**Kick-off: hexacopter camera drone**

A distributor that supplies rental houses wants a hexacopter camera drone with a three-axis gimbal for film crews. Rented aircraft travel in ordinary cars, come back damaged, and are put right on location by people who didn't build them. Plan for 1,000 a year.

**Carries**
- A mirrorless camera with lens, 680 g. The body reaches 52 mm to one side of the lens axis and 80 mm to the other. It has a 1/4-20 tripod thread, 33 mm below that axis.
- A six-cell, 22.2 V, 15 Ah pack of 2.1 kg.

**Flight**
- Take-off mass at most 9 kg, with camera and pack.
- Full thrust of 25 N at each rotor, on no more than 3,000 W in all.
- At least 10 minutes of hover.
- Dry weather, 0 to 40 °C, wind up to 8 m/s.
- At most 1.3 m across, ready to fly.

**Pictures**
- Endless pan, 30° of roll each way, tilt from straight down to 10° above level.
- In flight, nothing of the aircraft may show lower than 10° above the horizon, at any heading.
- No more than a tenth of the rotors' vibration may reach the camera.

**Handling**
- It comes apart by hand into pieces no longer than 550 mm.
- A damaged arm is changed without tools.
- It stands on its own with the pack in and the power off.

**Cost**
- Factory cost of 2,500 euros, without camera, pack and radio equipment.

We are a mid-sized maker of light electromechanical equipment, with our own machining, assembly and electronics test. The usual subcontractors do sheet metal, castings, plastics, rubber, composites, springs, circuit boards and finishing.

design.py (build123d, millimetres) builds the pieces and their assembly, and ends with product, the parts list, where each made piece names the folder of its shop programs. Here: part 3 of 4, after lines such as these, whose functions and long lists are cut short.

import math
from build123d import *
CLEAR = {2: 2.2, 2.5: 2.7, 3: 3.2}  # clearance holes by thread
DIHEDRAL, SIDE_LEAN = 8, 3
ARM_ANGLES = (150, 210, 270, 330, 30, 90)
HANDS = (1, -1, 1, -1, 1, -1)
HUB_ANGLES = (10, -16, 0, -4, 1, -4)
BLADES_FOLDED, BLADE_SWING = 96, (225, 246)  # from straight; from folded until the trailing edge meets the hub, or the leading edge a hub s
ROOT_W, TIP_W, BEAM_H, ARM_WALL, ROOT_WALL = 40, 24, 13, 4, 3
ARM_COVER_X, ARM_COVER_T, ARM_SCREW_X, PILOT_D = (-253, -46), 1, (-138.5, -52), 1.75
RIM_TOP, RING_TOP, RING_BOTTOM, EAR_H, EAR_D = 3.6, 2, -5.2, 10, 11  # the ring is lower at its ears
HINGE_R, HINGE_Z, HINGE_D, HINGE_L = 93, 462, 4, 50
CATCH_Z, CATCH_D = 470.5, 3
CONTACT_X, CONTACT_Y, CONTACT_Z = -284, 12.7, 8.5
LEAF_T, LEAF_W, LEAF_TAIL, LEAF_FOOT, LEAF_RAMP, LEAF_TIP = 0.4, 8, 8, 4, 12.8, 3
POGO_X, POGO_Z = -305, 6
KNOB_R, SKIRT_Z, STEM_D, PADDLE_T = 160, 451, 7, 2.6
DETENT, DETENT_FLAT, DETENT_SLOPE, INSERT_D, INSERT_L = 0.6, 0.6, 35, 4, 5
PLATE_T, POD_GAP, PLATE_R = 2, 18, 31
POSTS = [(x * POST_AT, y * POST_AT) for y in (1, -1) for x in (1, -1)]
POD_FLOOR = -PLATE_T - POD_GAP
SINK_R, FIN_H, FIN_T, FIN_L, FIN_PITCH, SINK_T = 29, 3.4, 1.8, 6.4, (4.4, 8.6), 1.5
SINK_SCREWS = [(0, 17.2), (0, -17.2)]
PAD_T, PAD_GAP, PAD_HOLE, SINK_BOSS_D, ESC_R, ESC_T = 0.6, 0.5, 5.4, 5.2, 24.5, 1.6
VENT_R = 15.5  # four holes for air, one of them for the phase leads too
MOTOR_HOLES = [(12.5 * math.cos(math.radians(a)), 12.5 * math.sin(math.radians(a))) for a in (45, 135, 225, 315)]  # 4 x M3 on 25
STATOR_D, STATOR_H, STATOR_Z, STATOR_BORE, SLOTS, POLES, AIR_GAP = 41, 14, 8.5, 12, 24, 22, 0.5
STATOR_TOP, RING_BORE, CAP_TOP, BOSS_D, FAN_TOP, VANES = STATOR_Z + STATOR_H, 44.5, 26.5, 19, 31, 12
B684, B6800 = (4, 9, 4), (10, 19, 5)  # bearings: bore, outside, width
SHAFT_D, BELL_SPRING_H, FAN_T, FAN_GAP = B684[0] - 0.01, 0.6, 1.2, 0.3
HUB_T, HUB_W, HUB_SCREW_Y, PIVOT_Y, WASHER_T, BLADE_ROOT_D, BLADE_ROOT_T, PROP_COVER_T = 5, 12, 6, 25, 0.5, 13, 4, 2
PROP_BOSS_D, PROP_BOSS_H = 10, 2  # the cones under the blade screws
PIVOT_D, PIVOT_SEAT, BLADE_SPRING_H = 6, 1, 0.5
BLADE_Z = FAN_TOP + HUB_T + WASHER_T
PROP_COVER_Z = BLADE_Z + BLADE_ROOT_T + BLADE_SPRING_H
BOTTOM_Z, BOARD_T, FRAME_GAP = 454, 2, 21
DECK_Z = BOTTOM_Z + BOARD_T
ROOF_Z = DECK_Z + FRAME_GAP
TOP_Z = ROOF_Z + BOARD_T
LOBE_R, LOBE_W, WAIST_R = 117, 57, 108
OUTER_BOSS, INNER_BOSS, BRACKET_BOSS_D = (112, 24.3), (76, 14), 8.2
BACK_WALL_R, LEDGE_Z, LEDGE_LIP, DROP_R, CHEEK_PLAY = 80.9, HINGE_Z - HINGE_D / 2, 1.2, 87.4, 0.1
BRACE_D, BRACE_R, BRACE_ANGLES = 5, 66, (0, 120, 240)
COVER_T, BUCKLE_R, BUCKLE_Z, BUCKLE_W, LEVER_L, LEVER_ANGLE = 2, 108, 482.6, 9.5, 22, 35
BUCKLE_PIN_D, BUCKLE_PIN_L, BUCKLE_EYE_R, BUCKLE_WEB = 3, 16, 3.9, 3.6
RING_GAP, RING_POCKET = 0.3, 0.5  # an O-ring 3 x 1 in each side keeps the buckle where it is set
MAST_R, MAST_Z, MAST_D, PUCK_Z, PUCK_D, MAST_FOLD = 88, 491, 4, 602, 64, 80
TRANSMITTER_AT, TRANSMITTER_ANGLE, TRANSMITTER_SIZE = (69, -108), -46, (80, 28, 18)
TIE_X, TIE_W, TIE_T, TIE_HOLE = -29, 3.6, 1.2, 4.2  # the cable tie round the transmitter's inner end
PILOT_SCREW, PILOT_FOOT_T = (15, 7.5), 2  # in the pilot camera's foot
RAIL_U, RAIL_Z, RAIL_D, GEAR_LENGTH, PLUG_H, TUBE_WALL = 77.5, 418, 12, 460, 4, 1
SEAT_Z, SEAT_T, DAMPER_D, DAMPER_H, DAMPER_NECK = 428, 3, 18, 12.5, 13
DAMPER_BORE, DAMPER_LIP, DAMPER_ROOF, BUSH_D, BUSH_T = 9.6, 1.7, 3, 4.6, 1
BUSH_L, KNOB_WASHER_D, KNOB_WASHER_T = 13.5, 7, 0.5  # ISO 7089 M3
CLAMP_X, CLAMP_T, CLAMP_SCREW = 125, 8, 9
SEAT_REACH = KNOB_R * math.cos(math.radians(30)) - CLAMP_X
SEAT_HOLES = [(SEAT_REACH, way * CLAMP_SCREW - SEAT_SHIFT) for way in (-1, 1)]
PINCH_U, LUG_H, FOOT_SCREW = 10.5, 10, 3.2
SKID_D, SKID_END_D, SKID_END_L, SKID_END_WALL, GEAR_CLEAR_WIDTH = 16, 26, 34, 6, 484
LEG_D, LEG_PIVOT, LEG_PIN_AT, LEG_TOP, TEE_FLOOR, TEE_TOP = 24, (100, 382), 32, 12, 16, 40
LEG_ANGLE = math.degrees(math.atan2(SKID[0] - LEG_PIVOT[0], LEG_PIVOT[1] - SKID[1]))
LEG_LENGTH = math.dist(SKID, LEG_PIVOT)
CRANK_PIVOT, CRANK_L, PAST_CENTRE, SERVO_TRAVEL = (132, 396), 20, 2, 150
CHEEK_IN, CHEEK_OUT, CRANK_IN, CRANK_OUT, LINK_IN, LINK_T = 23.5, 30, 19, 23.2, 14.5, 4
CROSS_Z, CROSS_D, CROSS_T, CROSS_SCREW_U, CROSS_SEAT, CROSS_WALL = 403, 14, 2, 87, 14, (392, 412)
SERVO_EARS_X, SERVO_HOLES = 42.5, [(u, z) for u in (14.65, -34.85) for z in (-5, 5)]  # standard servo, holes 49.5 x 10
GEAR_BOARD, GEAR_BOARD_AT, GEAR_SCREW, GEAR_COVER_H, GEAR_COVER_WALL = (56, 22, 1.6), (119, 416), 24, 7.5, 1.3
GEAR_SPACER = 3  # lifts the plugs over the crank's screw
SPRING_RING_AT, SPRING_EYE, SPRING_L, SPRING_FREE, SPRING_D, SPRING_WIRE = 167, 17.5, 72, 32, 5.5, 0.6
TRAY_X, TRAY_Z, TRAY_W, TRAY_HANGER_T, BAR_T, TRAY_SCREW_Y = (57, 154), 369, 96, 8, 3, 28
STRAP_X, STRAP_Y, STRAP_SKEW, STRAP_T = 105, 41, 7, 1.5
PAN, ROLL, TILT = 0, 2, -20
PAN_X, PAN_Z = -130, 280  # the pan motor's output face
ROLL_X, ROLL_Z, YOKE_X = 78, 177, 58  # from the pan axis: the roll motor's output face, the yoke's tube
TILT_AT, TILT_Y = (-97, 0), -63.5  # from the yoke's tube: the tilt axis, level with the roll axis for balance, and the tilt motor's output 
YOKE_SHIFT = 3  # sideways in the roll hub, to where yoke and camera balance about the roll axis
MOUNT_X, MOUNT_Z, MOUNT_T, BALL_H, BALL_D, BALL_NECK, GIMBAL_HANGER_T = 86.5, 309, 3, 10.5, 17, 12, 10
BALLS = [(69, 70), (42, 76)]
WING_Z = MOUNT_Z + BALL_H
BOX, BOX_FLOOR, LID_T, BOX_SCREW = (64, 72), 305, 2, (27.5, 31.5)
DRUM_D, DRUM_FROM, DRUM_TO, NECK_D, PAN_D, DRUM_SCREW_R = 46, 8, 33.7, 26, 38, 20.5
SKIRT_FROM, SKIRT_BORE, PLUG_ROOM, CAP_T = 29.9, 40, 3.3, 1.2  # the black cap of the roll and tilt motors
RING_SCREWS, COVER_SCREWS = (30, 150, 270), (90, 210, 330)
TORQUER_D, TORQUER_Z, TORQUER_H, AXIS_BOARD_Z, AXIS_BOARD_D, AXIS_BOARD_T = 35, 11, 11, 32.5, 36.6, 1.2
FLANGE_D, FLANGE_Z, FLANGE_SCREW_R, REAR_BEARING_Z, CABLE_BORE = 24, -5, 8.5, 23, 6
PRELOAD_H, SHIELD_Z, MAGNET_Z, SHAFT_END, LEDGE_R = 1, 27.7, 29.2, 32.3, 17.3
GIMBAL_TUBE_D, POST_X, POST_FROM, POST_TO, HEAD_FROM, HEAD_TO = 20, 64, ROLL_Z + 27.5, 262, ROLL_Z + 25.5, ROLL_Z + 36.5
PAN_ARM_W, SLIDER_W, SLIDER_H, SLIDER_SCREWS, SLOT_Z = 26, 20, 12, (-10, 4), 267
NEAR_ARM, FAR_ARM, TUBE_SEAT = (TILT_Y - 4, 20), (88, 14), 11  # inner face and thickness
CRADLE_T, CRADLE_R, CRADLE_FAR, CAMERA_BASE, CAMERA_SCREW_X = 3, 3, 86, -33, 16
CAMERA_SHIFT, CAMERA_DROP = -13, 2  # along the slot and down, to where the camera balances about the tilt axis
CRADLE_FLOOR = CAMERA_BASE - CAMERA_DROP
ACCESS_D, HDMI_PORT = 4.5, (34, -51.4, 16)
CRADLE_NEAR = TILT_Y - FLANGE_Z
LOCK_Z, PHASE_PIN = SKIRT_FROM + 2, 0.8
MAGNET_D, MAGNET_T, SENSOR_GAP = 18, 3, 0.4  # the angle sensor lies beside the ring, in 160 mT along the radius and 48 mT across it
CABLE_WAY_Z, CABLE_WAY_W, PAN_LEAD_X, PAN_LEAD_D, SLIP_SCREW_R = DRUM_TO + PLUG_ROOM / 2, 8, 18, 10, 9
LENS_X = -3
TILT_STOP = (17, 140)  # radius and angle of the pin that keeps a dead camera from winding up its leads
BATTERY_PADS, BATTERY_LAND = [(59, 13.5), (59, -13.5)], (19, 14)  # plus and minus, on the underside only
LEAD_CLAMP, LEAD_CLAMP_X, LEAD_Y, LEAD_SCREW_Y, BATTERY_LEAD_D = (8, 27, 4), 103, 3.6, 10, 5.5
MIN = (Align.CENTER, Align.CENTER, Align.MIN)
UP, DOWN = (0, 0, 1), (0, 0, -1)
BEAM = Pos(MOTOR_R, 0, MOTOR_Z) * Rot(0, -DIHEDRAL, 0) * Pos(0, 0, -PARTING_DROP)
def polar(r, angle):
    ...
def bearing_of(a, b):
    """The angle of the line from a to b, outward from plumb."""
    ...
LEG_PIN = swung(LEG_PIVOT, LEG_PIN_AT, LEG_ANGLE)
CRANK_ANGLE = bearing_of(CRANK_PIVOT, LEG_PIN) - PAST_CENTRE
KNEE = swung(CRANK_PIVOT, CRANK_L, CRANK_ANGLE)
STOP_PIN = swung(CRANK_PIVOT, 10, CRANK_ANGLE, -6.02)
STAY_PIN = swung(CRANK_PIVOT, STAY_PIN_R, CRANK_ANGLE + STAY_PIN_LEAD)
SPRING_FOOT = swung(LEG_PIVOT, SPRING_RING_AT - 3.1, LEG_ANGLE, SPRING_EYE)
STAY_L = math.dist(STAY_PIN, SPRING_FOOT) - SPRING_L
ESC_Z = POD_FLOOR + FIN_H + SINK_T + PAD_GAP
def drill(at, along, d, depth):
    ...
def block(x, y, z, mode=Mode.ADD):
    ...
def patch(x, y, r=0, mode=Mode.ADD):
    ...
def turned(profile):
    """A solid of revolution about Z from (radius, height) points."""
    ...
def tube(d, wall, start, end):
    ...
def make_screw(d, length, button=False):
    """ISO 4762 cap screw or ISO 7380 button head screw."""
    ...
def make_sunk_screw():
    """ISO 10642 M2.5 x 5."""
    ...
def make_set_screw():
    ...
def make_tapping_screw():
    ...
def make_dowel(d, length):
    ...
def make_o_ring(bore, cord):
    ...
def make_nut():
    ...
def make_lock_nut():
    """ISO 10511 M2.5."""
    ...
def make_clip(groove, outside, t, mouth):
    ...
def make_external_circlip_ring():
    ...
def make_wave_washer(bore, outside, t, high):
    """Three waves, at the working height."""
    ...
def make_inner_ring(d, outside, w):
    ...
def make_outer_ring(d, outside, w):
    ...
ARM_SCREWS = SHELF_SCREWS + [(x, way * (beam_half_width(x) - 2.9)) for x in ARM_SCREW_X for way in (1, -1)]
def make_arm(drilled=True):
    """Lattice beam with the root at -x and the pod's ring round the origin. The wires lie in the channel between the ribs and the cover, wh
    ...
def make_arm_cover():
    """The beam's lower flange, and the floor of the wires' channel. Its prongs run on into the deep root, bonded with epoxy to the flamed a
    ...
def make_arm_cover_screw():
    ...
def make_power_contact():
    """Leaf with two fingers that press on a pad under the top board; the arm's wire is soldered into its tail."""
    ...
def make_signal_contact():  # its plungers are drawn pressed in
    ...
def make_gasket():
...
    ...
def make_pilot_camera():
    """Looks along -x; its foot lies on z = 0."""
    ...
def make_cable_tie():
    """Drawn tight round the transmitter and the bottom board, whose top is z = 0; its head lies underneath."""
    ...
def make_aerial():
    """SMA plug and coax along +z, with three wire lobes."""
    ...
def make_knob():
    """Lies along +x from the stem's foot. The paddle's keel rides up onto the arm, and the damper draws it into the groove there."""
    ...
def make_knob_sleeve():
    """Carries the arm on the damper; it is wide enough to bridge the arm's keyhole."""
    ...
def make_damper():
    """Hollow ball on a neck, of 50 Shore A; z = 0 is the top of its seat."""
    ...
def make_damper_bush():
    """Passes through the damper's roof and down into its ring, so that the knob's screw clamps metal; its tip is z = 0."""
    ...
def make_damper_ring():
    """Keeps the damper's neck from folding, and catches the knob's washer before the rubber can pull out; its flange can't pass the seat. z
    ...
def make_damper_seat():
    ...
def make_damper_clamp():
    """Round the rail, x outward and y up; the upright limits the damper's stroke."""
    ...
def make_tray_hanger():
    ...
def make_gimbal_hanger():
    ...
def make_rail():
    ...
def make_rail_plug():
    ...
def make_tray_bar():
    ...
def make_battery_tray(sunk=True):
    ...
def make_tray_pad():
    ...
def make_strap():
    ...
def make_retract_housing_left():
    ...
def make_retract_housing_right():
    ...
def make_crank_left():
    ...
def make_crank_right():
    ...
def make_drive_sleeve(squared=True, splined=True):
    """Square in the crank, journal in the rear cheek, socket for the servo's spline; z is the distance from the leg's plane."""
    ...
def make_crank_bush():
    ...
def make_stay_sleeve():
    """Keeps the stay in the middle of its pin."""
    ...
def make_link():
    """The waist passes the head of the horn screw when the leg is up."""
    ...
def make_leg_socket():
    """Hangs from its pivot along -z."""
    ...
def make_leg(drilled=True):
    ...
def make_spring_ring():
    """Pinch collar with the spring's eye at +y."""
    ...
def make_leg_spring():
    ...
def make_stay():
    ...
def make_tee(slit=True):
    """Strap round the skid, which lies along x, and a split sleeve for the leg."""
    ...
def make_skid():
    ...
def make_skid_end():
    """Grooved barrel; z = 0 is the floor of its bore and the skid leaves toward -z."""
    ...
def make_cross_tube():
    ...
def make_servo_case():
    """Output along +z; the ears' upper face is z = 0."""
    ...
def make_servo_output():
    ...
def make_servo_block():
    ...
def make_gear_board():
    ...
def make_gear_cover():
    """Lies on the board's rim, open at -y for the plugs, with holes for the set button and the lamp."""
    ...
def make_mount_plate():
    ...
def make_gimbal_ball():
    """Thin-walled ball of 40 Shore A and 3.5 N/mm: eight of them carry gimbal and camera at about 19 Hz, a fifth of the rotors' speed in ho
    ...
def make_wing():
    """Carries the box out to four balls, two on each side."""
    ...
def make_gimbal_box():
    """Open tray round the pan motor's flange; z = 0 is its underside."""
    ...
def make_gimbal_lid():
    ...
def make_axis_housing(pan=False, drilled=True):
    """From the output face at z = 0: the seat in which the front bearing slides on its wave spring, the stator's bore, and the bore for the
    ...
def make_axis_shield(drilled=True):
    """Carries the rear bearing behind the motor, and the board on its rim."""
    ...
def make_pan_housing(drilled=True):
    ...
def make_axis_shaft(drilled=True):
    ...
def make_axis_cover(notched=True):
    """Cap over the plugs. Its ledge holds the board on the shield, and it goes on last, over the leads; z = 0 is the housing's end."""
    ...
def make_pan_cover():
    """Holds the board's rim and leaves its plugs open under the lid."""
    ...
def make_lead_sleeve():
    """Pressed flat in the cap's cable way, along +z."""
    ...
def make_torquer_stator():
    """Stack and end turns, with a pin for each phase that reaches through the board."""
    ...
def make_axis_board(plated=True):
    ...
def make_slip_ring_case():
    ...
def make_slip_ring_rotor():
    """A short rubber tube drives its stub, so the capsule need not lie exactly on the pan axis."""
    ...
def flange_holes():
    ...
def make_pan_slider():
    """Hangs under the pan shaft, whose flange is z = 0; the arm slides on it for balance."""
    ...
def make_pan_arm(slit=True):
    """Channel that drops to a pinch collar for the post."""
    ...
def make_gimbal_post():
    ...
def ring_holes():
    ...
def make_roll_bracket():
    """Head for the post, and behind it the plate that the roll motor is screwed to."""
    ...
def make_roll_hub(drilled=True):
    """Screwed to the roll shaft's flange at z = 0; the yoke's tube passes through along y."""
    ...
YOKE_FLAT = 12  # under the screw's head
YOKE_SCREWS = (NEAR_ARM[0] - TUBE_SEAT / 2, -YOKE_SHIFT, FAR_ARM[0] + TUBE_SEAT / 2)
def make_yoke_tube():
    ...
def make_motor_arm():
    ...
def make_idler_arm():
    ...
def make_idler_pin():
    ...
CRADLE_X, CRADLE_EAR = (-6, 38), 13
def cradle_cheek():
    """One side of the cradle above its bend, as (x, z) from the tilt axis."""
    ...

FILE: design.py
def make_cradle():
    """Bent U under the camera, about the tilt axis, which is y."""
    low = CRADLE_FLOOR + CRADLE_R
    with BuildPart() as cradle:
        with BuildSketch(Plane.YZ.offset(CRADLE_X[0])):
            patch((CRADLE_NEAR, CRADLE_FAR), (CRADLE_FLOOR - CRADLE_T, 0), CRADLE_R + CRADLE_T)
            patch((CRADLE_NEAR + CRADLE_T, CRADLE_FAR - CRADLE_T), (CRADLE_FLOOR, 5), CRADLE_R, Mode.SUBTRACT)
            patch((CRADLE_NEAR - 1, CRADLE_FAR + 1), (low, 10), mode=Mode.SUBTRACT)
        extrude(amount=CRADLE_X[1] - CRADLE_X[0])
        for y in (CRADLE_NEAR + CRADLE_T, CRADLE_FAR):
            extrude(Plane.XZ.offset(-y) * cradle_cheek(), amount=CRADLE_T)
        for x, z in flange_holes():
            drill((x, CRADLE_NEAR, z), (0, 1, 0), CLEAR[2.5], CRADLE_T)
            drill((x, CRADLE_FAR, z), (0, -1, 0), ACCESS_D, CRADLE_T)  # for the driver
        drill((0, CRADLE_NEAR, 0), (0, 1, 0), CABLE_BORE + 0.5, CRADLE_T)
        drill((0, CRADLE_FAR, 0), (0, -1, 0), CLEAR[3], CRADLE_T)
        with BuildSketch(Plane.XY.offset(CRADLE_FLOOR)):
            with Locations((CAMERA_SCREW_X + CAMERA_SHIFT + 4, 0)):
                SlotOverall(19, 6.6)  # 1/4-20 tripod screw
            for y in ((42, 72), (-44, -14)):
                patch((CRADLE_X[0] + 8, CRADLE_X[1] - 8), y, 4)
        extrude(amount=-CRADLE_T, mode=Mode.SUBTRACT)
    return cradle.part


def make_camera():
    """Mirrorless body that looks along -x, about its lens axis."""
    with BuildPart() as camera:
        with BuildSketch(Plane.XY.offset(CAMERA_BASE)) as plan:
            Polygon((LENS_X, -52), (44, -52), (44, 80), (-24, 80), (-24, 50), (LENS_X, 42), align=None)
            fillet(plan.vertices(), 7)
        extrude(amount=68)
        fillet(camera.edges().group_by(Axis.Z)[-1], 5)
        with BuildSketch(Plane.XZ) as hump:
            Polygon((LENS_X, 28), (-20, 40), (-13, 51), (12, 54), (49, 54), (57, 46), (57, 27), align=None)
            fillet(hump.vertices(), 4)
        extrude(amount=21, both=True)
        block((18, 38), (-10, 10), (53, 56.5))
        block((43, 50), (-45, 34), (-29, 23))
        with Locations((26, -37, 34), (24, 38, 34)):
            Cylinder(12, 11, align=MIN)
        with Locations((-12, 64, 34)):
            Cylinder(6, 4, align=MIN)
        drill((57, 0, 37), (-1, 0, 0), 13, 3)
        for x in (42, 48):  # seams of the eyecup
            block((x, x + 0.8), (-22, 22), (53, 55), Mode.SUBTRACT)
            for way in (1, -1):
                block((x, x + 0.8), (way * 20.2, way * 22), (36, 55), Mode.SUBTRACT)
        with Locations((26, -37, 45), (24, 38, 45)):
            Cylinder(4, 1, align=MIN)
        block((9, 15), (-54.5, -51), (25, 29))  # strap lug
        drill((12, -53.2, 25), UP, 1.6, 4)
        block((6, 37), (-52, HDMI_PORT[1]), (-22, 22), Mode.SUBTRACT)
        with Locations(HDMI_PORT):
            block((-1.4, 1.4), (0, 5), (-3.2, 3.2), Mode.SUBTRACT)  # micro HDMI (type D)
        drill((CAMERA_SCREW_X, 0, CAMERA_BASE), UP, 6.35, 6.5)
        drill((LENS_X, 0, 0), (1, 0, 0), 38, 2)  # Micro Four Thirds bayonet
        drill((LENS_X + 2, 0, 0), (1, 0, 0), 41.5, 2.5)
    return camera.part


def make_hdmi_plug():
    """Flat angled micro HDMI plug; the origin is the mouth of the camera's port."""
    with BuildPart() as plug:
        block((-3, 3), (-5, 0), (-5.5, 5.5))
        block((-1.42, 1.42), (0, 4.8), (-3.2, 3.2))  # with its gripping springs
    return plug.part


def make_video_converter():
    with BuildPart() as converter:
        Box(22, 26, 30, align=MIN)
        fillet(converter.edges().filter_by(Axis.Y).group_by(Axis.Z)[-1], 5)
        block((-7, 7), (10, 13), (4, 17), Mode.SUBTRACT)
        seam(8.5, (-13, 13), (0, 29.2))
    return converter.part


def make_lens():
    return turned([(0, -4), (20.5, -4), (20.5, -2), (18.98, -2), (18.98, 0), (28, 0), (28, 8), (26.5, 9), (26.5, 20), (24, 23), (21, 24), (21, 31), (22, 32), (22, 37), (19, 37), (17, 34), (0, 35)])


def make_camera_screw():
    with BuildPart() as screw:
        add(turned([(0, -8), (3.175, -8), (3.175, 0), (7, 0), (7, 3), (0, 3)]))
        block((-8, 8), (-0.8, 0.8), (1.5, 3), Mode.SUBTRACT)
    return screw.part


# ---------------------------------------------------------------- places

def frame(origin, x, y):
    return Location(Plane(origin=origin, x_dir=x, z_dir=Vector(x).cross(Vector(y))))


def facing(origin, out):
    """The place of a screw whose head looks toward out, or of a pin that runs that way."""
    return Location(Plane(origin=origin, z_dir=out))


def hung(side, spot, angle):
    """A frame on one side of the undercarriage whose -z hangs angle outward from plumb."""
    return Pos(0, side * spot[0], spot[1]) * Rot(side * angle, 0, 0)


def at(place, x=0, y=0, z=0):
    return [round(v, 3) for v in (place * Pos(x, y, z)).position]


def way(place, x=0, y=0, z=1):
    return [round(v, 6) for v in ((place * Pos(x, y, z)).position - place.position)]


PX, NX, PY, NY = (1, 0, 0), (-1, 0, 0), (0, 1, 0), (0, -1, 0)
SIDES, SIDE_NAMES, BOTH = (-1, 1), ("left", "right"), (1, -1)
ARMS = [Rot(0, 0, a) for a in ARM_ANGLES]
BEAMS = [arm * BEAM for arm in ARMS]
MOTORS = [beam * Pos(0, 0, RING_TOP - EAR_H / 2) * Rot(hand * SIDE_LEAN, 0, 0) * Pos(0, 0, POD_GAP / 2 + PLATE_T) for beam, hand in zip(BEAMS, HANDS)]
ROTORS = [motor * Rot(0, 0, a) for motor, a in zip(MOTORS, HUB_ANGLES)]
BLADES = [[rotor * Pos(0, j * PIVOT_Y, BLADE_Z) * Rot(0, 0, j * (90 + BLADES_FOLDED)) for j in BOTH] for rotor in ROTORS]
MAST_ARM = 2
MAST = ARMS[MAST_ARM] * Pos(MAST_R, 0, MAST_Z)
PUCK_OUTLET = MAST * facing((0, -PUCK_D / 2, PUCK_Z - MAST_Z + 6), NY)
DAMPERS = [arm * Pos(KNOB_R, 0, SEAT_Z + SEAT_T) for arm in ARMS]
CORNERS = [(-1, 1), (-1, -1), (1, -1), (1, 1)]  # under arms 1, 2, 4 and 5
CLAMPS = [frame((i * CLAMP_X, j * RAIL_U, RAIL_Z), (0, j, 0), UP) for i, j in CORNERS]
SEATS = [frame((i * (CLAMP_X + SEAT_REACH), j * KNOB_R / 2, SEAT_Z + SEAT_T / 2), (-i, 0, 0), (0, j, 0)) for i, j in CORNERS] + [frame((0, s * KNOB_R, SEAT_Z + SEAT_T / 2), (0, -s, 0), PX) for s in SIDES]
SEAT_ARMS = (0, 1, 3, 4, 2, 5)
TRAY_HANGERS = [frame((x, s * RAIL_U, RAIL_Z), (0, s, 0), UP) for x in TRAY_X for s in SIDES]
GIMBAL_HANGERS = [frame((PAN_X + i * MOUNT_X, j * RAIL_U, RAIL_Z), (0, j, 0), UP) for i, j in CORNERS]
CRANKS = [hung(s, CRANK_PIVOT, CRANK_ANGLE) for s in SIDES]
LEGS = [hung(s, LEG_PIVOT, LEG_ANGLE) for s in SIDES]
TEES = [leg * Pos(0, 0, -LEG_LENGTH) for leg in LEGS]
RINGS = [leg * Pos(0, 0, -SPRING_RING_AT) * Rot(0, 0, 90 - 90 * s) for leg, s in zip(LEGS, SIDES)]
STAYS = [hung(s, STAY_PIN, bearing_of(STAY_PIN, SPRING_FOOT)) * Rot(0, 0, 90 - 90 * s) for s in SIDES]
SERVOS = [Location(Plane((SERVO_EARS_X, s * CRANK_PIVOT[0], CRANK_PIVOT[1]), (0, s, 0), NX)) for s in SIDES]
GEAR_BOX = frame((-CHEEK_OUT - GEAR_SPACER, -GEAR_BOARD_AT[0], GEAR_BOARD_AT[1]), NY, UP)
GIMBAL = Pos(PAN_X, 0, 0)
PANNED = GIMBAL * Rot(0, 0, PAN)
ROLLED = PANNED * Pos(0, 0, ROLL_Z) * Rot(ROLL, 0, 0)
YOKE = ROLLED * Pos(0, YOKE_SHIFT, 0)
TILT_CENTRE = YOKE * Pos(YOKE_X + TILT_AT[0], 0, TILT_AT[1])
TILTED = TILT_CENTRE * Rot(0, TILT, 0)
AXES = [GIMBAL * Pos(0, 0, PAN_Z), PANNED * frame((ROLL_X, 0, ROLL_Z), PY, UP), TILT_CENTRE * frame((0, TILT_Y, 0), PX, UP)]  # the housings of pan, roll and tilt
SHAFTS = [PANNED * Pos(0, 0, PAN_Z) * Rot(0, 0, 90), ROLLED * frame((ROLL_X, 0, 0), PY, UP), TILTED * frame((0, TILT_Y, 0), PX, UP)]
LEAD_JAWS = [Pos(LEAD_CLAMP_X, 0, DECK_Z), Pos(LEAD_CLAMP_X, 0, DECK_Z + 2 * LEAD_CLAMP[2]) * Rot(180, 0, 0)]
CAMERA_SEAT = TILTED * Pos(CAMERA_SHIFT, 0, -CAMERA_DROP)
IDLER = TILTED * facing((0, FAR_ARM[0], 0), PY)
BATTERY_PLUG = Pos(STRAP_X + 1, -2, TRAY_Z + PLATE_T + STRAP_T)
TRANSMITTER = Pos(*TRANSMITTER_AT, DECK_Z) * Rot(0, 0, TRANSMITTER_ANGLE)

if __name__ == "__main__":
    cap = {size: make_screw(*size) for size in ((2, 4), (2, 6), (2, 8), (2.5, 6), (2.5, 8), (2.5, 10), (2.5, 20), (2.5, 25), (2.5, 30), (3, 10), (3, 12), (3, 20))}
    button = {size: make_screw(*size, True) for size in ((2.5, 6), (2.5, 8), (2.5, 12), (2.5, 16), (2.5, 20), (3, 6), (3, 10), (3, 12), (3, 14), (3, 16), (3, 20))}
    nut = make_nut()

    def copies(piece, places):
        return [place * piece for place in places]

    def within(frames, *places):
        return [outer * inner for outer in frames for inner in places]

    assembly = Compound(children=[
        Pos(0, 0, BOTTOM_Z) * make_bottom_board(),  # Bottom board-1
        Pos(0, 0, ROOF_Z) * make_top_board(),  # Top board-1
        *copies(make_arm_bracket(), within(ARMS, Pos(0, 0, LEDGE_Z))),  # Arm bracket
        *copies(make_top_cover(), within(ARMS, Pos(0, 0, TOP_Z))),  # Top cover
        *copies(make_buckle(), within(ARMS, frame((BUCKLE_R, 0, BUCKLE_Z), PX, UP))),  # Buckle
        *copies(make_dowel(BUCKLE_PIN_D, BUCKLE_PIN_L), within(ARMS, facing((BUCKLE_R, -BUCKLE_PIN_L / 2, BUCKLE_Z), PY))),  # Buckle pin
        *copies(make_o_ring(BUCKLE_PIN_D, 1), within(ARMS, *[facing((BUCKLE_R, j * (BUCKLE_W + RING_GAP - RING_POCKET) / 2, BUCKLE_Z), (0, j, 0)) for j in BOTH])),  # Buckle ring
        *copies(make_cover_bush(), within(ARMS, *[Pos(x, y, TOP_Z) for x, y in BRACKET_BOSSES])),  # Cover bush
        *copies(button[2.5, 8], within(ARMS, *[Pos(x, y, TOP_Z + COVER_T) for x, y in mirrored(OUTER_BOSS)]) + within(ARMS[:MAST_ARM] + ARMS[MAST_ARM + 1:], *[Pos(x, y, TOP_Z + COVER_T) for x, y in mirrored(INNER_BOSS)])),  # Cover screw
        *copies(button[2.5, 6], within(ARMS, *[facing((x, y, BOTTOM_Z), DOWN) for x, y in BRACKET_BOSSES])),  # Bracket screw
        *copies(make_brace(), [Pos(x, y, DECK_Z) for x, y in BRACES]),  # Brace
        *copies(button[2.5, 6], [facing((*polar(BRACE_R, a), z), out) for z, out in ((BOTTOM_Z, DOWN), (TOP_Z, UP)) for a in BRACE_ANGLES]),  # Brace screw
        *copies(make_potting(), [Pos(x, y, ROOF_Z) for x, y in BATTERY_PADS]),  # Terminal potting
        *copies(make_lead_clamp(), LEAD_JAWS),  # Lead clamp
        *copies(button[2.5, 16], [facing((x, y, BOTTOM_Z), DOWN) for x, y in mirrored((LEAD_CLAMP_X, LEAD_SCREW_Y))]),  # Lead clamp screw
        *copies(nut, [Pos(x, y, DECK_Z + 2 * LEAD_CLAMP[2]) for x, y in mirrored((LEAD_CLAMP_X, LEAD_SCREW_Y))]),  # Lead clamp nut
        Pos(0, -40, DECK_Z) * make_module(54, 39, 15, 34),  # Autopilot-1
        Pos(0, 0, DECK_Z) * make_module(41, 31, 18, 12),  # Inertial unit-1
        Pos(0, 36, DECK_Z) * make_module(40, 28, 10, 20),  # Power module-1
        Pos(-42, 0, DECK_Z) * Rot(0, 0, -90) * make_module(40, 22, 13, 16),  # Receiver-1
        Rot(0, 0, 240) * Pos(104, 0, ROOF_Z - 11) * Rot(0, 0, 180) * make_module(24, 20, 11, 10),  # Screen data module-1
        TRANSMITTER * make_transmitter(),  # Video transmitter-1
        TRANSMITTER * Pos(TIE_X, 0, 0) * make_cable_tie(),  # Cable tie-1
        TRANSMITTER * Pos(40, 3, 5) * Rot(0, 90, 0) * make_aerial(),  # Aerial-1
        Pos(-LOBE_R, 0, TOP_Z) * make_pilot_camera(),  # Pilot camera-1
        *copies(button[2.5, 8], [Pos(x, y, TOP_Z + PILOT_FOOT_T) for x, y in PILOT_SCREWS]),  # Pilot camera screw
        *copies(make_lock_nut(), [facing((x, y, ROOF_Z), DOWN) for x, y in PILOT_SCREWS]),  # Pilot camera nut
        MAST * make_mast_seat(),  # Mast seat-1
        *copies(button[2.5, 12], [ARMS[MAST_ARM] * Pos(x, y, TOP_Z + COVER_T + 3) for x, y in mirrored(INNER_BOSS)]),  # Mast seat screw
        MAST * facing((0, 5, 0), PY) * cap[3, 12],  # Mast screw-1
        MAST * make_mast_socket(),  # Mast socket-1
        MAST * make_mast_rod(),  # Mast rod-1
        MAST * Pos(0, 0, PUCK_Z - MAST_Z) * make_mast_cap(),  # Mast cap-1
        MAST * Pos(0, 0, PUCK_Z - MAST_Z) * make_gps_half(False),  # GPS base-1
        MAST * Pos(0, 0, PUCK_Z - MAST_Z) * make_gps_half(True),  # GPS dome-1
        PUCK_OUTLET * make_gps_grommet(),  # GPS grommet-1
        *copies(make_arm(), BEAMS),  # Arm
        *copies(make_arm_cover(), within(BEAMS, Pos(0, 0, -BEAM_H / 2) * Rot(180, 0, 0))),  # Arm cover
        *copies(make_arm_cover_screw(), within(BEAMS, *[facing((x, y, -BEAM_H / 2 - ARM_COVER_T), DOWN) for x, y in ARM_SCREWS])),  # Arm cover screw
        *copies(make_dowel(HINGE_D, HINGE_L), within(ARMS, facing((HINGE_R, -HINGE_L / 2, HINGE_Z), PY))),  # Hinge pin
        *copies(make_dowel(CATCH_D, ROOT_W), within(ARMS, facing((BUCKLE_R, -ROOT_W / 2, CATCH_Z), PY))),  # Catch pin
        *copies(make_power_contact(), within(BEAMS, *[Pos(CONTACT_X, j * CONTACT_Y, CONTACT_Z) for j in BOTH])),  # Power contact
        *copies(make_tapping_screw(), within(BEAMS, *[Pos(CONTACT_X, j * CONTACT_Y, CONTACT_Z + LEAF_T) for j in BOTH])),  # Contact screw
        *copies(make_signal_contact(), within(BEAMS, Pos(POGO_X, 0, POGO_Z))),  # Signal contact
        *copies(make_gasket(), [motor * Pos(x, y, POD_FLOOR + POD_GAP / 2) * Rot(0 if y * hand > 0 else 180, 0, 0) for motor, hand in zip(MOTORS, HANDS) for x, y in POSTS]),  # Gasket
        *copies(make_pod_post(), within(MOTORS, *[Pos(x, y, POD_FLOOR - PLATE_T) for x, y in POSTS])),  # Pod post
        *copies(cap[2.5, 6], within(MOTORS, *[Pos(x, y, 0) for x, y in POSTS])),  # Pod screw
        *copies(make_pod_plate(), within(MOTORS, Pos(0, 0, POD_FLOOR - PLATE_T))),  # Pod plate
        *copies(make_heat_sink(), within(MOTORS, Pos(0, 0, POD_FLOOR + FIN_H))),  # Heat sink
        *copies(make_thermal_pad(), within(MOTORS, Pos(0, 0, POD_FLOOR + FIN_H + SINK_T))),  # Thermal pad
        *copies(make_speed_controller(), within(MOTORS, Pos(0, 0, ESC_Z))),  # Speed controller
        *copies(button[2.5, 12], within(MOTORS, *[facing((x, y, POD_FLOOR - PLATE_T), DOWN) for x, y in SINK_SCREWS])),  # Sink screw
        *copies(nut, within(MOTORS, *[Pos(x, y, ESC_Z + ESC_T) for x, y in SINK_SCREWS])),  # Sink nut
        *copies(make_motor_plate(), within(MOTORS, Pos(0, 0, -PLATE_T))),  # Motor plate
        *copies(button[3, 6], within(MOTORS, *[facing((x, y, -PLATE_T), DOWN) for x, y in MOTOR_HOLES])),  # Motor screw
        *copies(make_motor_base(), MOTORS),  # Motor base
        *copies(tube(6.96, 0.55, -PLATE_T - 1, 5), within(MOTORS, Pos(VENT_R, 0, 0))),  # Phase sleeve
        *copies(make_stator_stack(), within(MOTORS, Pos(0, 0, STATOR_Z))),  # Stator
        *copies(make_stator_windings(), within(MOTORS, Pos(0, 0, STATOR_Z))),  # Windings
        *copies(make_outer_ring(*B684), within(MOTORS, Pos(0, 0, 0), Pos(0, 0, STATOR_TOP - B684[2]))),  # Motor bearing outer
        *copies(make_inner_ring(*B684), within(MOTORS, Pos(0, 0, 0), Pos(0, 0, STATOR_TOP - B684[2]))),  # Motor bearing inner
        *copies(make_magnets(), within(ROTORS, Pos(0, 0, STATOR_Z))),  # Magnets
        *copies(make_flux_ring(), ROTORS),  # Flux ring
        *copies(make_wave_washer(4.1, 5.7, 0.1, BELL_SPRING_H), within(ROTORS, Pos(0, 0, STATOR_TOP))),  # Bell spring
        *copies(make_bell_cap(), ROTORS),  # Bell cap
        *copies(make_motor_shaft(), ROTORS),  # Motor shaft
        *copies(make_clip(3.2, 7, 0.6, 2.7), within(ROTORS, Pos(0, 0, -0.62))),  # Shaft clip
        *copies(make_fan(), within(ROTORS, Pos(0, 0, FAN_TOP - FAN_GAP - FAN_T))),  # Fan
        *copies(make_hub(), within(ROTORS, Pos(0, 0, FAN_TOP))),  # Hub
        *copies(cap[3, 10], within(ROTORS, *[Pos(0, j * HUB_SCREW_Y, FAN_TOP + HUB_T) for j in BOTH])),  # Hub screw
        *copies(make_blade_bush(), within(ROTORS, *[Pos(0, j * PIVOT_Y, FAN_TOP + HUB_T) for j in BOTH])),  # Blade bush
        *copies(tube(12, 2.98, 0, WASHER_T), within(ROTORS, *[Pos(0, j * PIVOT_Y, BLADE_Z - WASHER_T) for j in BOTH])),  # Blade washer
        *copies(make_wave_washer(6.2, 11.5, 0.15, BLADE_SPRING_H), within(ROTORS, *[Pos(0, j * PIVOT_Y, BLADE_Z + BLADE_ROOT_T) for j in BOTH])),  # Blade spring
        *copies(make_blade_ccw(), [place for pair in BLADES[0::2] for place in pair]),  # Blade CCW
        *copies(make_blade_cw(), [place for pair in BLADES[1::2] for place in pair]),  # Blade CW
        *copies(make_prop_cover(), within(ROTORS[:2], Pos(0, 0, PROP_COVER_Z))),  # Nose cover
        *copies(make_prop_cover(), within(ROTORS[2:], Pos(0, 0, PROP_COVER_Z))),  # Propeller cover
        *copies(button[3, 14], within(ROTORS, *[Pos(0, j * PIVOT_Y, PROP_COVER_Z + PROP_COVER_T + PROP_BOSS_H) for j in BOTH])),  # Blade screw
        *copies(make_knob(), within(DAMPERS, Pos(0, 0, DAMPER_H) * Rot(0, -90, 0))),  # Knob
        *copies(tube(INSERT_D, 0.5, -INSERT_L, 0), within(DAMPERS, facing((0, 0, DAMPER_H), DOWN))),  # Knob insert
        *copies(make_knob_sleeve(), within(DAMPERS, Pos(0, 0, DAMPER_H))),  # Knob sleeve
        *copies(make_damper(), DAMPERS),  # Damper
        *copies(make_damper_bush(), within(DAMPERS, Pos(0, 0, DAMPER_H))),  # Damper bush
        *copies(make_damper_ring(), within(DAMPERS, Pos(0, 0, -SEAT_T - DAMPER_LIP))),  # Damper ring
        *copies(tube(KNOB_WASHER_D, (KNOB_WASHER_D - CLEAR[3]) / 2, 0, KNOB_WASHER_T), within(DAMPERS, facing((0, 0, DAMPER_H - BUSH_L), DOWN))),  # Knob washer
        *copies(button[3, 20], within(DAMPERS, facing((0, 0, DAMPER_H - BUSH_L - KNOB_WASHER_T), DOWN))),  # Knob screw
        *copies(make_damper_seat(), SEATS),  # Damper seat
        *copies(make_damper_clamp(), CLAMPS),  # Damper clamp
        *copies(button[2.5, 20], within(CLAMPS, facing((-CLAMP_SCREW, SEAT_Z + SEAT_T - RAIL_Z, 0), PY))),  # Clamp screw
        *copies(button[2.5, 8], within(CLAMPS, facing((CLAMP_SCREW, SEAT_Z + SEAT_T - RAIL_Z, 0), PY)) + [Pos(x, s * (KNOB_R - SEAT_REACH), SEAT_Z + SEAT_T) for s in SIDES for _, x in SEAT_HOLES]),  # Seat screw
        *copies(make_rail(), [facing((0, s * RAIL_U, RAIL_Z), PX) for s in SIDES]),  # Rail
        *copies(make_rail_plug(), [facing((i * (GEAR_LENGTH / 2 - PLUG_H), j * RAIL_U, RAIL_Z), (i, 0, 0)) for i, j in CORNERS]),  # Rail plug
        *copies(make_tray_hanger(), TRAY_HANGERS),  # Tray hanger
        *copies(make_gimbal_hanger(), GIMBAL_HANGERS),  # Gimbal hanger
        *copies(cap[2.5, 10], within(TRAY_HANGERS + GIMBAL_HANGERS, facing((-PINCH_U, LUG_H / 2, 0), PY)) + [Pos(i * (CHEEK_IN + CHEEK_OUT) / 2, s * (RAIL_U - PINCH_U), RAIL_Z + LUG_H / 2) for s in SIDES for i in BOTH]),  # Pinch screw
        *copies(button[2.5, 8], within(TRAY_HANGERS, *[facing((j * FOOT_SCREW, TRAY_Z - BAR_T - RAIL_Z, 0), NY) for j in BOTH]) + within(GIMBAL_HANGERS, *[facing((j * FOOT_SCREW, MOUNT_Z - MOUNT_T - RAIL_Z, 0), NY) for j in BOTH])),  # Hanger screw
        *copies(make_tray_bar(), [Pos(x, 0, TRAY_Z - BAR_T) for x in TRAY_X]),  # Tray bar
        Pos(0, 0, TRAY_Z) * make_battery_tray(),  # Battery tray-1
        *copies(make_sunk_screw(), [Pos(x, j * TRAY_SCREW_Y, TRAY_Z + PLATE_T) for x in TRAY_X for j in BOTH]),  # Tray screw
        *copies(make_tray_pad(), [Pos(x, 0, TRAY_Z + PLATE_T) for x in TRAY_X]),  # Tray pad
        Pos(STRAP_X, 0, TRAY_Z + PLATE_T) * Rot(0, 0, STRAP_SKEW) * make_strap(),  # Strap-1
        BATTERY_PLUG * make_module(24, 21, 10, 16),  # Battery plug-1
        make_retract_housing_left(),  # Retract housing left-1
        make_retract_housing_right(),  # Retract housing right-1
        frame((0, 0, CROSS_Z), UP, PX) * make_cross_tube(),  # Cross tube-1
        *copies(button[2.5, 20], [Pos(0, s * CROSS_SCREW_U, CROSS_WALL[1]) for s in SIDES]),  # Cross screw
        CRANKS[0] * make_crank_left(),  # Crank left-1
        CRANKS[1] * make_crank_right(),  # Crank right-1
        *copies(make_drive_sleeve(), within(CRANKS, Rot(0, 90, 0))),  # Drive sleeve
        *copies(button[3, 16], within(CRANKS, facing((CRANK_IN, 0, 0), NX))),  # Horn screw
        *copies(make_crank_bush(), within(CRANKS, facing((-CRANK_OUT, 0, 0), NX))),  # Crank bush
        *copies(button[3, 12], within(CRANKS, facing((-CHEEK_OUT - 1.15, 0, 0), NX))),  # Bush screw
        *copies(make_dowel(3, 45), within(CRANKS, facing((-22.5, 0, -CRANK_L), PX))),  # Knee pin
        *copies(make_dowel(3, 45), within(STAYS, facing((-22.5, 0, 0), PX))),  # Stay pin
        *copies(make_dowel(3, 10), [facing((-CHEEK_OUT, s * STOP_PIN[0], STOP_PIN[1]), PX) for s in SIDES]),  # Stop pin
        *copies(make_link(), [hung(s, KNEE, bearing_of(KNEE, LEG_PIN)) * Pos(i * (LINK_IN + LINK_T / 2), 0, 0) * Rot(0, 90, 0) for s in SIDES for i in BOTH]),  # Link
        *copies(make_stay_sleeve(), within(STAYS, *[facing((0, 0, 0), (i, 0, 0)) for i in BOTH])),  # Stay sleeve
        *copies(make_servo_case(), SERVOS),  # Servo
        *copies(make_servo_output(), within(CRANKS, Rot(0, 90, 0) * Pos(0, 0, SERVO_EARS_X) * Rot(180, 0, 0))),  # Servo output
        *copies(make_servo_block(), within(SERVOS, *[Pos(u, 0, 0) for u, _ in SERVO_HOLES[::2]])),  # Servo block
        *copies(cap[2.5, 20], within(SERVOS, *[facing((u, z, -2.5), DOWN) for u, z in SERVO_HOLES])),  # Servo screw
        *copies(tube(5, 1.15, 0, GEAR_SPACER), [GEAR_BOX * Pos(j * GEAR_SCREW, 0, -GEAR_SPACER) for j in BOTH]),  # Board washer
        GEAR_BOX * make_gear_board(),  # Gear board-1

        GEAR_BOX * Pos(0, 0, GEAR_BOARD[2]) * make_gear_cover(),  # Gear cover-1
        *copies(button[2.5, 16], [GEAR_BOX * Pos(j * GEAR_SCREW, 0, GEAR_BOARD[2] + GEAR_COVER_H) for j in BOTH]),  # Gear cover screw
        *copies(make_dowel(4, 2 * CHEEK_OUT), within(LEGS, facing((-CHEEK_OUT, 0, 0), PX))),  # Pivot pin
        *copies(make_leg_socket(), LEGS),  # Leg socket
        *copies(make_dowel(3, 36), within(LEGS, facing((-18, 0, -LEG_PIN_AT), PX))),  # Leg pin
        *copies(make_leg(), LEGS),  # Leg
        *copies(make_spring_ring(), RINGS),  # Spring ring
        *copies(cap[2.5, 10], within(RINGS, facing((5, -LEG_D / 2 - 5, 0), PX))),  # Ring screw
        *copies(make_stay(), STAYS),  # Stay
        *copies(make_leg_spring(), within(STAYS, Pos(0, 0, -STAY_L - SPRING_L))),  # Leg spring
        *copies(make_tee(), TEES),  # Tee
        *copies(cap[3, 20], within(TEES, facing((0, -SKID_D / 2 - 2.5, 11), NY))),  # Tee screw
        *copies(cap[2.5, 8], within(TEES, facing((-LEG_D / 2 - 4.6, -4, TEE_TOP - 3.5), NY))),  # Ear screw
        *copies(make_skid(), within(TEES, Rot(0, 90, 0))),  # Skid
        *copies(make_skid_end(), within(TEES, *[facing((i * (GEAR_LENGTH / 2 - SKID_END_WALL), 0, 0), (i, 0, 0)) for i in BOTH])),  # Skid end
        *copies(make_mount_plate(), [GIMBAL * frame((0, 0, MOUNT_Z - MOUNT_T / 2), (i, 0, 0), (0, j, 0)) for i, j in CORNERS]),  # Mount plate
        *copies(make_gimbal_ball(), [GIMBAL * Pos(i * x, j * y, MOUNT_Z + BALL_H / 2) for i, j in CORNERS for x, y in BALLS]),  # Gimbal ball
        *copies(make_wing(), [GIMBAL * Pos(0, 0, WING_Z) * Rot(0, 0, a) for a in (180, 0)]),  # Wing
        GIMBAL * Pos(0, 0, BOX_FLOOR) * make_gimbal_box(),  # Gimbal box-1
        GIMBAL * Pos(0, 0, WING_Z - LID_T) * make_gimbal_lid(),  # Gimbal lid-1
        GIMBAL * Pos(PAN_LEAD_X, 0, 0) * tube(PAN_LEAD_D - 0.04, 1, WING_Z - LID_T - 0.7, WING_Z + 0.8),  # Lid sleeve-1
        *copies(button[2.5, 12], [GIMBAL * Pos(i * BOX_SCREW[0], j * BOX_SCREW[1], WING_Z + MOUNT_T) for i, j in CORNERS]),  # Wing screw
        GIMBAL * Pos(0, -24.5, WING_Z) * make_module(44, 24, 11, 18),  # Gimbal receiver-1
        GIMBAL * Pos(0, 24.5, WING_Z) * make_module(45, 24, 15, 18),  # Gimbal controller-1
        GIMBAL * Pos(0, 0, WING_Z) * make_slip_ring_case(),  # Slip ring-1
        *copies(cap[2, 4], [GIMBAL * Pos(*polar(SLIP_SCREW_R, a), WING_Z + 2) for a in (60, 180, 300)]),  # Slip ring screw
        PANNED * Pos(0, 0, WING_Z) * make_slip_ring_rotor(),  # Slip ring rotor-1
        PANNED * tube(5, 1, WING_Z - 11, WING_Z - 1),  # Drive tube-1
        AXES[0] * make_pan_housing(),  # Pan housing-1
        *copies(make_axis_housing(), AXES[1:]),  # Axis housing
        *copies(make_axis_shield(), AXES),  # Axis shield
        *copies(make_wave_washer(15.3, 18.6, 0.25, PRELOAD_H), within(AXES, Pos(0, 0, B6800[2]))),  # Axis spring
        AXES[0] * Pos(0, 0, DRUM_TO) * make_pan_cover(),  # Pan cover-1
        *copies(make_axis_cover(), within(AXES[1:], Pos(0, 0, DRUM_TO))),  # Axis cover
        *copies(cap[2, 6], within(AXES[:1], *[Pos(*polar(DRUM_SCREW_R, a), DRUM_TO + 1.5) for a in COVER_SCREWS], *[facing((*polar(DRUM_SCREW_R + 0.5, a), BOX_FLOOR - PAN_Z), DOWN) for a in RING_SCREWS])),  # Pan screw
        *copies(make_set_screw(), within(AXES[1:], *[facing((0, j * (SKIRT_BORE / 2 + 2.98), LOCK_Z), (0, j, 0)) for j in BOTH])),  # Set screw
        *copies(make_lead_sleeve(), within(AXES[1:], frame((AXIS_BOARD_D / 2 + 0.3, 0, CABLE_WAY_Z), PY, UP))),  # Lead sleeve
        *copies(cap[2, 8], within(AXES[1:], *[facing((x, y, DRUM_FROM - 4), DOWN) for x, y in ring_holes()])),  # Drum screw
        *copies(make_axis_board(), within(AXES, Pos(0, 0, AXIS_BOARD_Z))),  # Axis board
        *copies(make_torquer_stator(), within(AXES, Pos(0, 0, TORQUER_Z))),  # Axis stator
        *copies(tube(21, 5.48, 0, TORQUER_H), within(SHAFTS, Pos(0, 0, TORQUER_Z))),  # Axis rotor
        *copies(tube(MAGNET_D, (MAGNET_D - B6800[0]) / 2 - 0.02, 0, MAGNET_T), within(SHAFTS, Pos(0, 0, MAGNET_Z))),  # Encoder magnet
        *copies(make_axis_shaft(), SHAFTS),  # Axis shaft
        SHAFTS[0] * tube(CABLE_BORE - 0.04, 0.5, FLANGE_Z - SLIDER_H, SHAFT_END - 0.3),  # Pan liner-1
        *copies(tube(CABLE_BORE - 0.04, 0.5, FLANGE_Z - CRADLE_T, SHAFT_END - 0.3), SHAFTS[1:]),  # Shaft liner
        *copies(make_outer_ring(*B6800), within(AXES, Pos(0, 0, 0), Pos(0, 0, REAR_BEARING_Z)) + [IDLER]),  # Axis bearing outer
        *copies(make_inner_ring(*B6800), within(AXES, Pos(0, 0, 0), Pos(0, 0, REAR_BEARING_Z)) + [IDLER]),  # Axis bearing inner
        *copies(make_external_circlip_ring(), within(SHAFTS, Pos(0, 0, REAR_BEARING_Z + B6800[2] + 0.02))),  # Axis circlip
        PANNED * Pos(0, 0, PAN_Z + FLANGE_Z) * make_pan_slider(),  # Pan slider-1
        *copies(button[2.5, 16], [SHAFTS[0] * facing((x, y, FLANGE_Z - SLIDER_H), DOWN) for x, y in flange_holes()]),  # Slider screw
        *copies(button[2.5, 6], within(SHAFTS[1:], *[facing((x, y, FLANGE_Z - 3), DOWN) for x, y in flange_holes()])),  # Flange screw
        PANNED * make_pan_arm(),  # Pan arm-1
        *copies(button[2.5, 6], [PANNED * facing((x, j * PAN_ARM_W / 2, SLOT_Z), (0, j, 0)) for j in BOTH for x in SLIDER_SCREWS]),  # Balance screw
        *copies(cap[2.5, 8], [PANNED * facing((POST_X + 16.5, -4.5, z), NY) for z in (247, POST_TO - 4)]),  # Collar screw
        PANNED * Pos(POST_X, 0, 0) * make_gimbal_post(),  # Gimbal post-1
        PANNED * make_roll_bracket(),  # Roll bracket-1
        *copies(cap[2.5, 25], [PANNED * facing((POST_X, -12.5, (POST_FROM + HEAD_TO) / 2), NY)] + [YOKE * Pos(YOKE_X, y, YOKE_FLAT) for y in YOKE_SCREWS[::2]]),  # Tube screw
        PANNED * Pos(ROLL_X + DRUM_FROM + 11, 0, HEAD_FROM) * make_video_converter(),  # Video converter-1
        ROLLED * frame((ROLL_X + FLANGE_Z, 0, 0), UP, PY) * make_roll_hub(),  # Roll hub-1
        ROLLED * facing((YOKE_X, 0, -13), DOWN) * cap[2.5, 30],  # Hub bolt-1
        ROLLED * Pos(YOKE_X, 0, 13) * nut,  # Hub nut-1
        YOKE * frame((YOKE_X, 0, 0), PX, DOWN) * make_yoke_tube(),  # Yoke tube-1
        YOKE * frame((YOKE_X, NEAR_ARM[0], 0), PX, UP) * make_motor_arm(),  # Motor arm-1
        TILT_CENTRE * facing((polar(*TILT_STOP)[0], NEAR_ARM[0] - 3.9, polar(*TILT_STOP)[1]), PY) * make_dowel(3, 16),  # Tilt stop-1
        YOKE * frame((YOKE_X, FAR_ARM[0], 0), PX, UP) * make_idler_arm(),  # Idler arm-1
        TILTED * make_cradle(),  # Cradle-1
        TILTED * facing((0, CRADLE_FAR, 0), PY) * make_idler_pin(),  # Idler pin-1
        TILTED * facing((0, CRADLE_FAR - CRADLE_T, 0), NY) * button[3, 10],  # Idler screw-1
        TILTED * frame((24, CRADLE_NEAR, CRADLE_FLOOR + 10), PX, UP) * make_module(16, 10, 4.5),  # Cradle sensor-1
        CAMERA_SEAT * make_camera(),  # Camera-1
        CAMERA_SEAT * Pos(*HDMI_PORT) * make_hdmi_plug(),  # Video plug-1
        CAMERA_SEAT * facing((LENS_X, 0, 0), NX) * make_lens(),  # Lens-1
        CAMERA_SEAT * facing((CAMERA_SCREW_X, 0, CAMERA_BASE - CRADLE_T), DOWN) * make_camera_screw(),  # Camera screw-1
    ])

    def one(piece, k=0):
        return f"{piece}-{k + 1}"

    def some(piece, count, k=0, first=0):
        """The k-th run of count copies."""
        return [one(piece, first + k * count + i) for i in range(count)]

    def made(name, material, finish, **more):
        return {name: {"folder": more.pop("folder", name.lower().replace(" ", "_")), "material": material, "finish": finish, **more}}

    def unit(name, bought, grams, finish="black plastic", material="plastic", **more):
        return {name: {"bought": bought, "grams": grams, "finish": finish, "material": material, **more}}

    def put(names, source=None, travel=30, **more):
        return {"put": [names] if isinstance(names, str) else names, **({"from": list(source), "travel": travel} if source else {}), **more}

    def group(name, *steps):
        return {"group": name, "steps": list(steps)}

    def blade(k, i):
        return one("Blade CCW" if HANDS[k] > 0 else "Blade CW", k // 2 * 2 + i)

    def prop_cover(k):
        return one("Nose cover", k) if k < 2 else one("Propeller cover", k - 2)

    def housing(a):
        return one("Axis housing", a - 1) if a else "Pan housing-1"

    def bearing(kind, k):
        return [one(f"{kind} bearing outer", k), one(f"{kind} bearing inner", k)]

    ALLOY, NYLON, LAMINATE = "aluminium 6061-T6", "PA6-GF30", "phenolic laminate"
    BLACK, MOULDED, CARBON = "black anodised", "#232427 plastic", "#2b2d30 plastic"
    OUTRUNNER, TORQUER = "frameless outrunner motor 4114, 24N22P, 400 KV, 22.2 V 500 W", "frameless torque motor 35 x 11, bore 10, 0.11 N m, 24 V"
    SERVO, GPS, SLIP_RING = "digital servo 40 x 20, steel gears, 2.3 N m, 6 V", "GPS and compass puck, CAN, 5 V", "capsule slip ring 12.5, 12 ways of 2 A"
    VIDEO, CAMERA = "5.8 GHz video transmitter with cloverleaf aerial, 12 V 4 W", "mirrorless camera with a 12 mm lens and its own battery"
    pieces = {}
    for name in ("Pod post", "Motor base", "Bell cap", "Hub", "Propeller cover", "Brace", "Cover bush", "Mast seat", "Mast socket", "Knob sleeve", "Damper bush", "Damper ring", "Damper seat", "Damper clamp", "Tray hanger", "Gimbal hanger", "Tray bar",
                 "Retract housing left", "Retract housing right", "Cross tube", "Crank left", "Crank right", "Link", "Stay sleeve", "Servo block", "Leg socket", "Spring ring", "Tee", "Mount plate", "Wing", "Gimbal box",
                 "Gimbal lid", "Pan housing", "Pan cover", "Axis cover", "Pan slider", "Pan arm", "Gimbal post", "Roll bracket", "Roll hub", "Yoke tube", "Motor arm", "Idler arm", "Mast rod", "Rail", "Leg"):
        pieces |= made(name, ALLOY, BLACK)
    for name in ("Arm", "Arm bracket", "Top cover", "Buckle", "Fan", "Blade CCW", "Blade CW", "Knob", "Lead clamp"):
        pieces |= made(name, NYLON, MOULDED)
    for name in ("Bottom board", "Pod plate", "Motor plate", "Battery tray"):
        pieces |= made(name, LAMINATE, CARBON)
    for name in ("Top board", "Speed controller", "Gear board", "Axis board"):
        pieces |= made(name, "FR4", "black plastic")
    for name in ("Gasket", "Rail plug", "Skid end", "Gimbal ball"):
        pieces |= made(name, "silicone", "black rubber")
    for piece in (
        made("Nose cover", ALLOY, "red anodised", folder="propeller_cover"), made("Mast cap", ALLOY, "aluminium"), made("Damper", "silicone", "#3f9fe0 plastic"), made("Thermal pad", "silicone", "grey plastic"),
        made("Power contact", "phosphor bronze", "gold", flexible=True), made("Heat sink", "aluminium A380", "dark grey paint"), made("Flux ring", "mild steel S235", "blackened steel"),
        made("Motor shaft", "stainless steel 420", "steel"), made("Drive sleeve", "stainless steel 303", "steel"), made("Crank bush", "phosphor bronze", "bronze"), made("Gear cover", "ABS", MOULDED),
        made("Stay", "stainless steel 304", "steel"), made("Leg spring", "stainless steel 304", "steel"), made("Axis shaft", "aluminium 7075-T6", "aluminium"), made("Idler pin", "aluminium 7075-T6", "aluminium"),
        made("Cradle", "aluminium 5052-H32", BLACK), made("Axis housing", ALLOY, "aluminium"), made("Axis shield", ALLOY, "aluminium"), made("Arm cover", "aluminium 5052-H32", BLACK),
        made("Skid", "aluminium 7075-T6", BLACK), made("Blade bush", "stainless steel 303", "steel"),
        unit("Stator", OUTRUNNER, 58, "steel", "laminated silicon steel"), unit("Windings", OUTRUNNER, 30, "copper", "copper"), unit("Magnets", OUTRUNNER, 15, "nickel", "neodymium magnets"),
        unit("Axis stator", TORQUER, 50, "copper", "copper on silicon steel"), unit("Axis rotor", TORQUER, 22, "nickel", "steel ring with neodymium magnets"),
        unit("Encoder magnet", "diametric ring magnet 18 x 10 x 3, N45", 4, "nickel", "neodymium"), unit("Axis circlip", "shaft circlip DIN 471 10 x 1 in bronze CuSn8, not magnetic, groove 9.6 x 1.1", 0.48, "bronze", "phosphor bronze"),
        unit("Cable tie", "nylon cable tie, 140 long and 3.6 wide, for 180 N, drawn round a box", 0.6, "black plastic", "PA6"), unit("Terminal potting", "neutral-cure silicone potting compound, 2 ml", 2, "black rubber", "silicone"),
        unit("Phase sleeve", "silicone glass sleeving 7 x 5.8, cut to 8", 0.1, "black rubber", "silicone"), unit("Lid sleeve", "silicone tube 10 x 8, cut to 3.5", 0.1, "black rubber", "silicone"),
        unit("Lead sleeve", "silicone glass sleeving 6 x 5.4, cut to 6.5", 0.05, "black rubber", "silicone"), unit("Drive tube", "silicone tube 5 x 3, cut to 10", 0.15, "black rubber", "silicone"),
        unit("Shaft liner", "nylon tube 6 x 5, cut to 40", 0.4, "white plastic", "PA6"), unit("Pan liner", "nylon tube 6 x 5, cut to 49", 0.5, "white plastic", "PA6"),
        unit("Axis spring", "wave spring washer for bearing 626, 18.6 x 15.3 x 0.25, 25 N", 0.172, "steel", "spring steel", flexible=True),
        unit("Bell spring", "wave spring washer 4.1 x 5.7 x 0.1, for 4 mm shaft, 10 N", 0.01, "steel", "spring steel", flexible=True),
        unit("Blade spring", "wave spring washer 6.2 x 11.5 x 0.15, for 6 mm shaft, 25 N", 0.09, "steel", "spring steel", flexible=True),
        unit("Blade washer", "shim ring 6 x 12 x 0.5, steel, DIN 988", 0.333, "steel", "steel strip, cold rolled"), unit("Board washer", "round spacer M2.5 x 3, bore 2.7, outside 5, nylon", 0.048, "black plastic", "PA6"),
        unit("Tray pad", "self-adhesive rubber pad 46 x 10 x 2", 1.1, "black rubber", "rubber"), unit("Video plug", "flat angled micro HDMI plug (type D) for a micro-coax lead, with a slim connector at the far end", 1.5),
        unit("Knee pin", "hardened dowel pin DIN 6325 3 x 45", 2.5, "steel", "hardened steel"), unit("Stay pin", "hardened dowel pin DIN 6325 3 x 45", 2.5, "steel", "hardened steel"),
        unit("Leg pin", "hardened dowel pin DIN 6325 3 x 36", 2, "steel", "hardened steel"),
        unit("Buckle pin", "centre-grooved pin ISO 8742 3 x 16", 0.9, "steel", "steel"),  # the grooves that bite into the buckle aren't drawn
        unit("Servo", SERVO, 66), unit("Servo output", SERVO, 2, "steel", "steel", threads=[{"male": False, "d": 3, "pitch": 0.5, "from": [0, 0, 12.9], "to": [0, 0, 5.9]}]),
        unit("Slip ring", SLIP_RING, 6), unit("Slip ring rotor", SLIP_RING, 2), unit("GPS base", GPS, 30, "dark grey plastic"), unit("GPS dome", GPS, 12, "white plastic"), unit("GPS grommet", GPS, 0.2, "grey plastic"),
        unit("Signal contact", "sprung contact block, 2 ways of 2 A", 0.6), unit("Autopilot", "autopilot, 8 outputs, 5 V 5 W", 48, "dark grey plastic"), unit("Inertial unit", "inertial unit with barometer, CAN", 50, "dark grey plastic"),
        unit("Power module", "power module, 6S to 5 V 3 A, fused", 28), unit("Receiver", "2.4 GHz receiver, S-bus", 14), unit("Screen data module", "on-screen data module, CAN, two video inputs", 14, "#d8323c plastic"),
        unit("Video transmitter", VIDEO, 45), unit("Aerial", VIDEO, 8, "copper", "copper wire"), unit("Pilot camera", "board camera in a hood, 12 V 1 W", 30),
        unit("Gimbal receiver", "2.4 GHz receiver, S-bus, 8 channels", 14, "dark grey plastic"), unit("Gimbal controller", "gimbal control unit, 6S, CAN, video out", 45), unit("Video converter", "HDMI to AV converter, 5 V", 22),
        unit("Cradle sensor", "inertial sensor, serial bus, 5 V", 6), unit("Battery plug", "battery plug, 2 poles of 150 A", 22), unit("Strap", "hook-and-loop strap 25 with buckle", 14, "black fabric", "fabric"),
        unit("Camera", CAMERA, 550, threads=[{"male": False, "d": 6.35, "pitch": 1.27, "from": [CAMERA_SCREW_X, 0, CAMERA_BASE], "to": [CAMERA_SCREW_X, 0, CAMERA_BASE + 6.5]}]),
        unit("Lens", CAMERA, 130, "aluminium", "aluminium and glass"),
        unit("Arm cover screw", "countersunk tapping screw ISO 7050 ST2.2 x 6.5", 0.15, "blackened steel", "steel", threads=[{"male": True, "d": 2.2, "pitch": -0.8, "from": [0, 0, -0.8], "to": [0, 0, -6.3]}]),
        unit("Camera screw", "camera screw 1/4-20 x 8", 5, "steel", "steel", threads=[{"male": True, "d": 6.35, "pitch": 1.27, "from": [0, 0, 0], "to": [0, 0, -8]}]),
    ):
        pieces |= piece
    # Screws in metal are set with medium thread locker, which isn't listed as a join
    for bought, names in {
        "ISO4762 M2x4": ["Slip ring screw"], "ISO4762 M2x6": ["Pan screw"], "ISO4026 M2x3": ["Set screw"], "ISO4762 M2x8": ["Drum screw"], "ISO4762 M2.5x6": ["Pod screw"], "ISO4762 M2.5x8": ["Ear screw", "Collar screw"], "ISO4762 M2.5x10": ["Pinch screw", "Ring screw"],
        "ISO4762 M2.5x20": ["Servo screw"], "ISO4762 M2.5x25": ["Tube screw"], "ISO4762 M2.5x30": ["Hub bolt"], "ISO4762 M3x10": ["Hub screw"], "ISO4762 M3x12": ["Mast screw"], "ISO4762 M3x20": ["Tee screw"],
        "ISO10642 M2.5x5": ["Tray screw"], "ISO7380 M2.5x6": ["Brace screw", "Bracket screw", "Flange screw", "Balance screw"], "ISO7380 M2.5x8": ["Cover screw", "Pilot camera screw", "Seat screw", "Hanger screw"],
        "ISO7380 M2.5x12": ["Mast seat screw", "Sink screw", "Wing screw"], "ISO7380 M2.5x16": ["Gear cover screw", "Slider screw", "Lead clamp screw"], "ISO7380 M2.5x20": ["Clamp screw", "Cross screw"],
        "ISO7380 M3x6": ["Motor screw"], "ISO7380 M3x10": ["Idler screw"], "ISO7380 M3x12": ["Bush screw"], "ISO7380 M3x14": ["Blade screw"], "ISO7380 M3x16": ["Horn screw"], "ISO7380 M3x20": ["Knob screw"],
        "TAPPING 2.2x6.5": ["Contact screw"], "ISO4032 M2.5": ["Sink nut", "Hub nut", "Lead clamp nut"], "ISO10511 M2.5": ["Pilot camera nut"],
    }.items():
        pieces |= {name: {"bought": bought, "finish": "blackened steel"} for name in names}
    for bought, names in {
        "ISO2338 4x50": ["Hinge pin"], "ISO2338 3x40": ["Catch pin"], "ISO2338 3x10": ["Stop pin"], "ISO2338 3x16": ["Tilt stop"], "ISO2338 4x60": ["Pivot pin"], "ORING 3x1": ["Buckle ring"],
        "INSERT M3x5": ["Knob insert"], "ISO7089 M3": ["Knob washer"], "DIN6799 3.2": ["Shaft clip"],
        "BEARING 684": ["Motor bearing outer", "Motor bearing inner"], "BEARING 6800": ["Axis bearing outer", "Axis bearing inner"],
    }.items():
        pieces |= {name: {"bought": bought} for name in names}

    bodies, joints, joins, drives, stops, loops, springs, limbs, cables, order = {"frame": []}, [], [], [], [], [], [], [], [], []

    def hinge(name, on, names, place, axis, **more):
        bodies[name] = names
        joints.append({"name": name, "type": "hinge", "on": on, "moves": name, "at": at(place), "axis": way(place, *axis), **more})

    def join(how, *pairs):
        joins.extend([a, b, how] for a, b in pairs)

    # The two that overhang are held by more: a cable tie draws the transmitter down on its tape, and the pilot camera is screwed on.
    join("glue", *[(one(name), "Bottom board-1") for name in ("Autopilot", "Inertial unit", "Power module", "Receiver", "Video transmitter")], ("Screen data module-1", "Top board-1"), *[(c, "Top board-1") for c in some("Terminal potting", 2)],
         ("Mast rod-1", "Mast socket-1"), ("Mast rod-1", "Mast cap-1"), ("GPS base-1", "Mast cap-1"))
    join("tie", ("Cable tie-1", "Video transmitter-1"), ("Cable tie-1", "Bottom board-1"))
    hinge("mast", "frame", [one(name) for name in ("Mast socket", "Mast rod", "Mast cap", "GPS base", "GPS dome", "GPS grommet")], MAST, NY, range=[0, MAST_FOLD], holds_by=["Mast socket-1", "Mast seat-1"])
    stops.append({"joint": "mast", "at": 0, "between": ["Mast socket-1", "Mast seat-1"]})
    for k in range(6):
        join("press", *[(c, one("Arm bracket", k)) for c in some("Brace", 4, k, 3)])
        order.append(group(f"bracket {k + 1}", put(one("Arm bracket", k)), put(some("Brace", 4, k, 3), UP)))
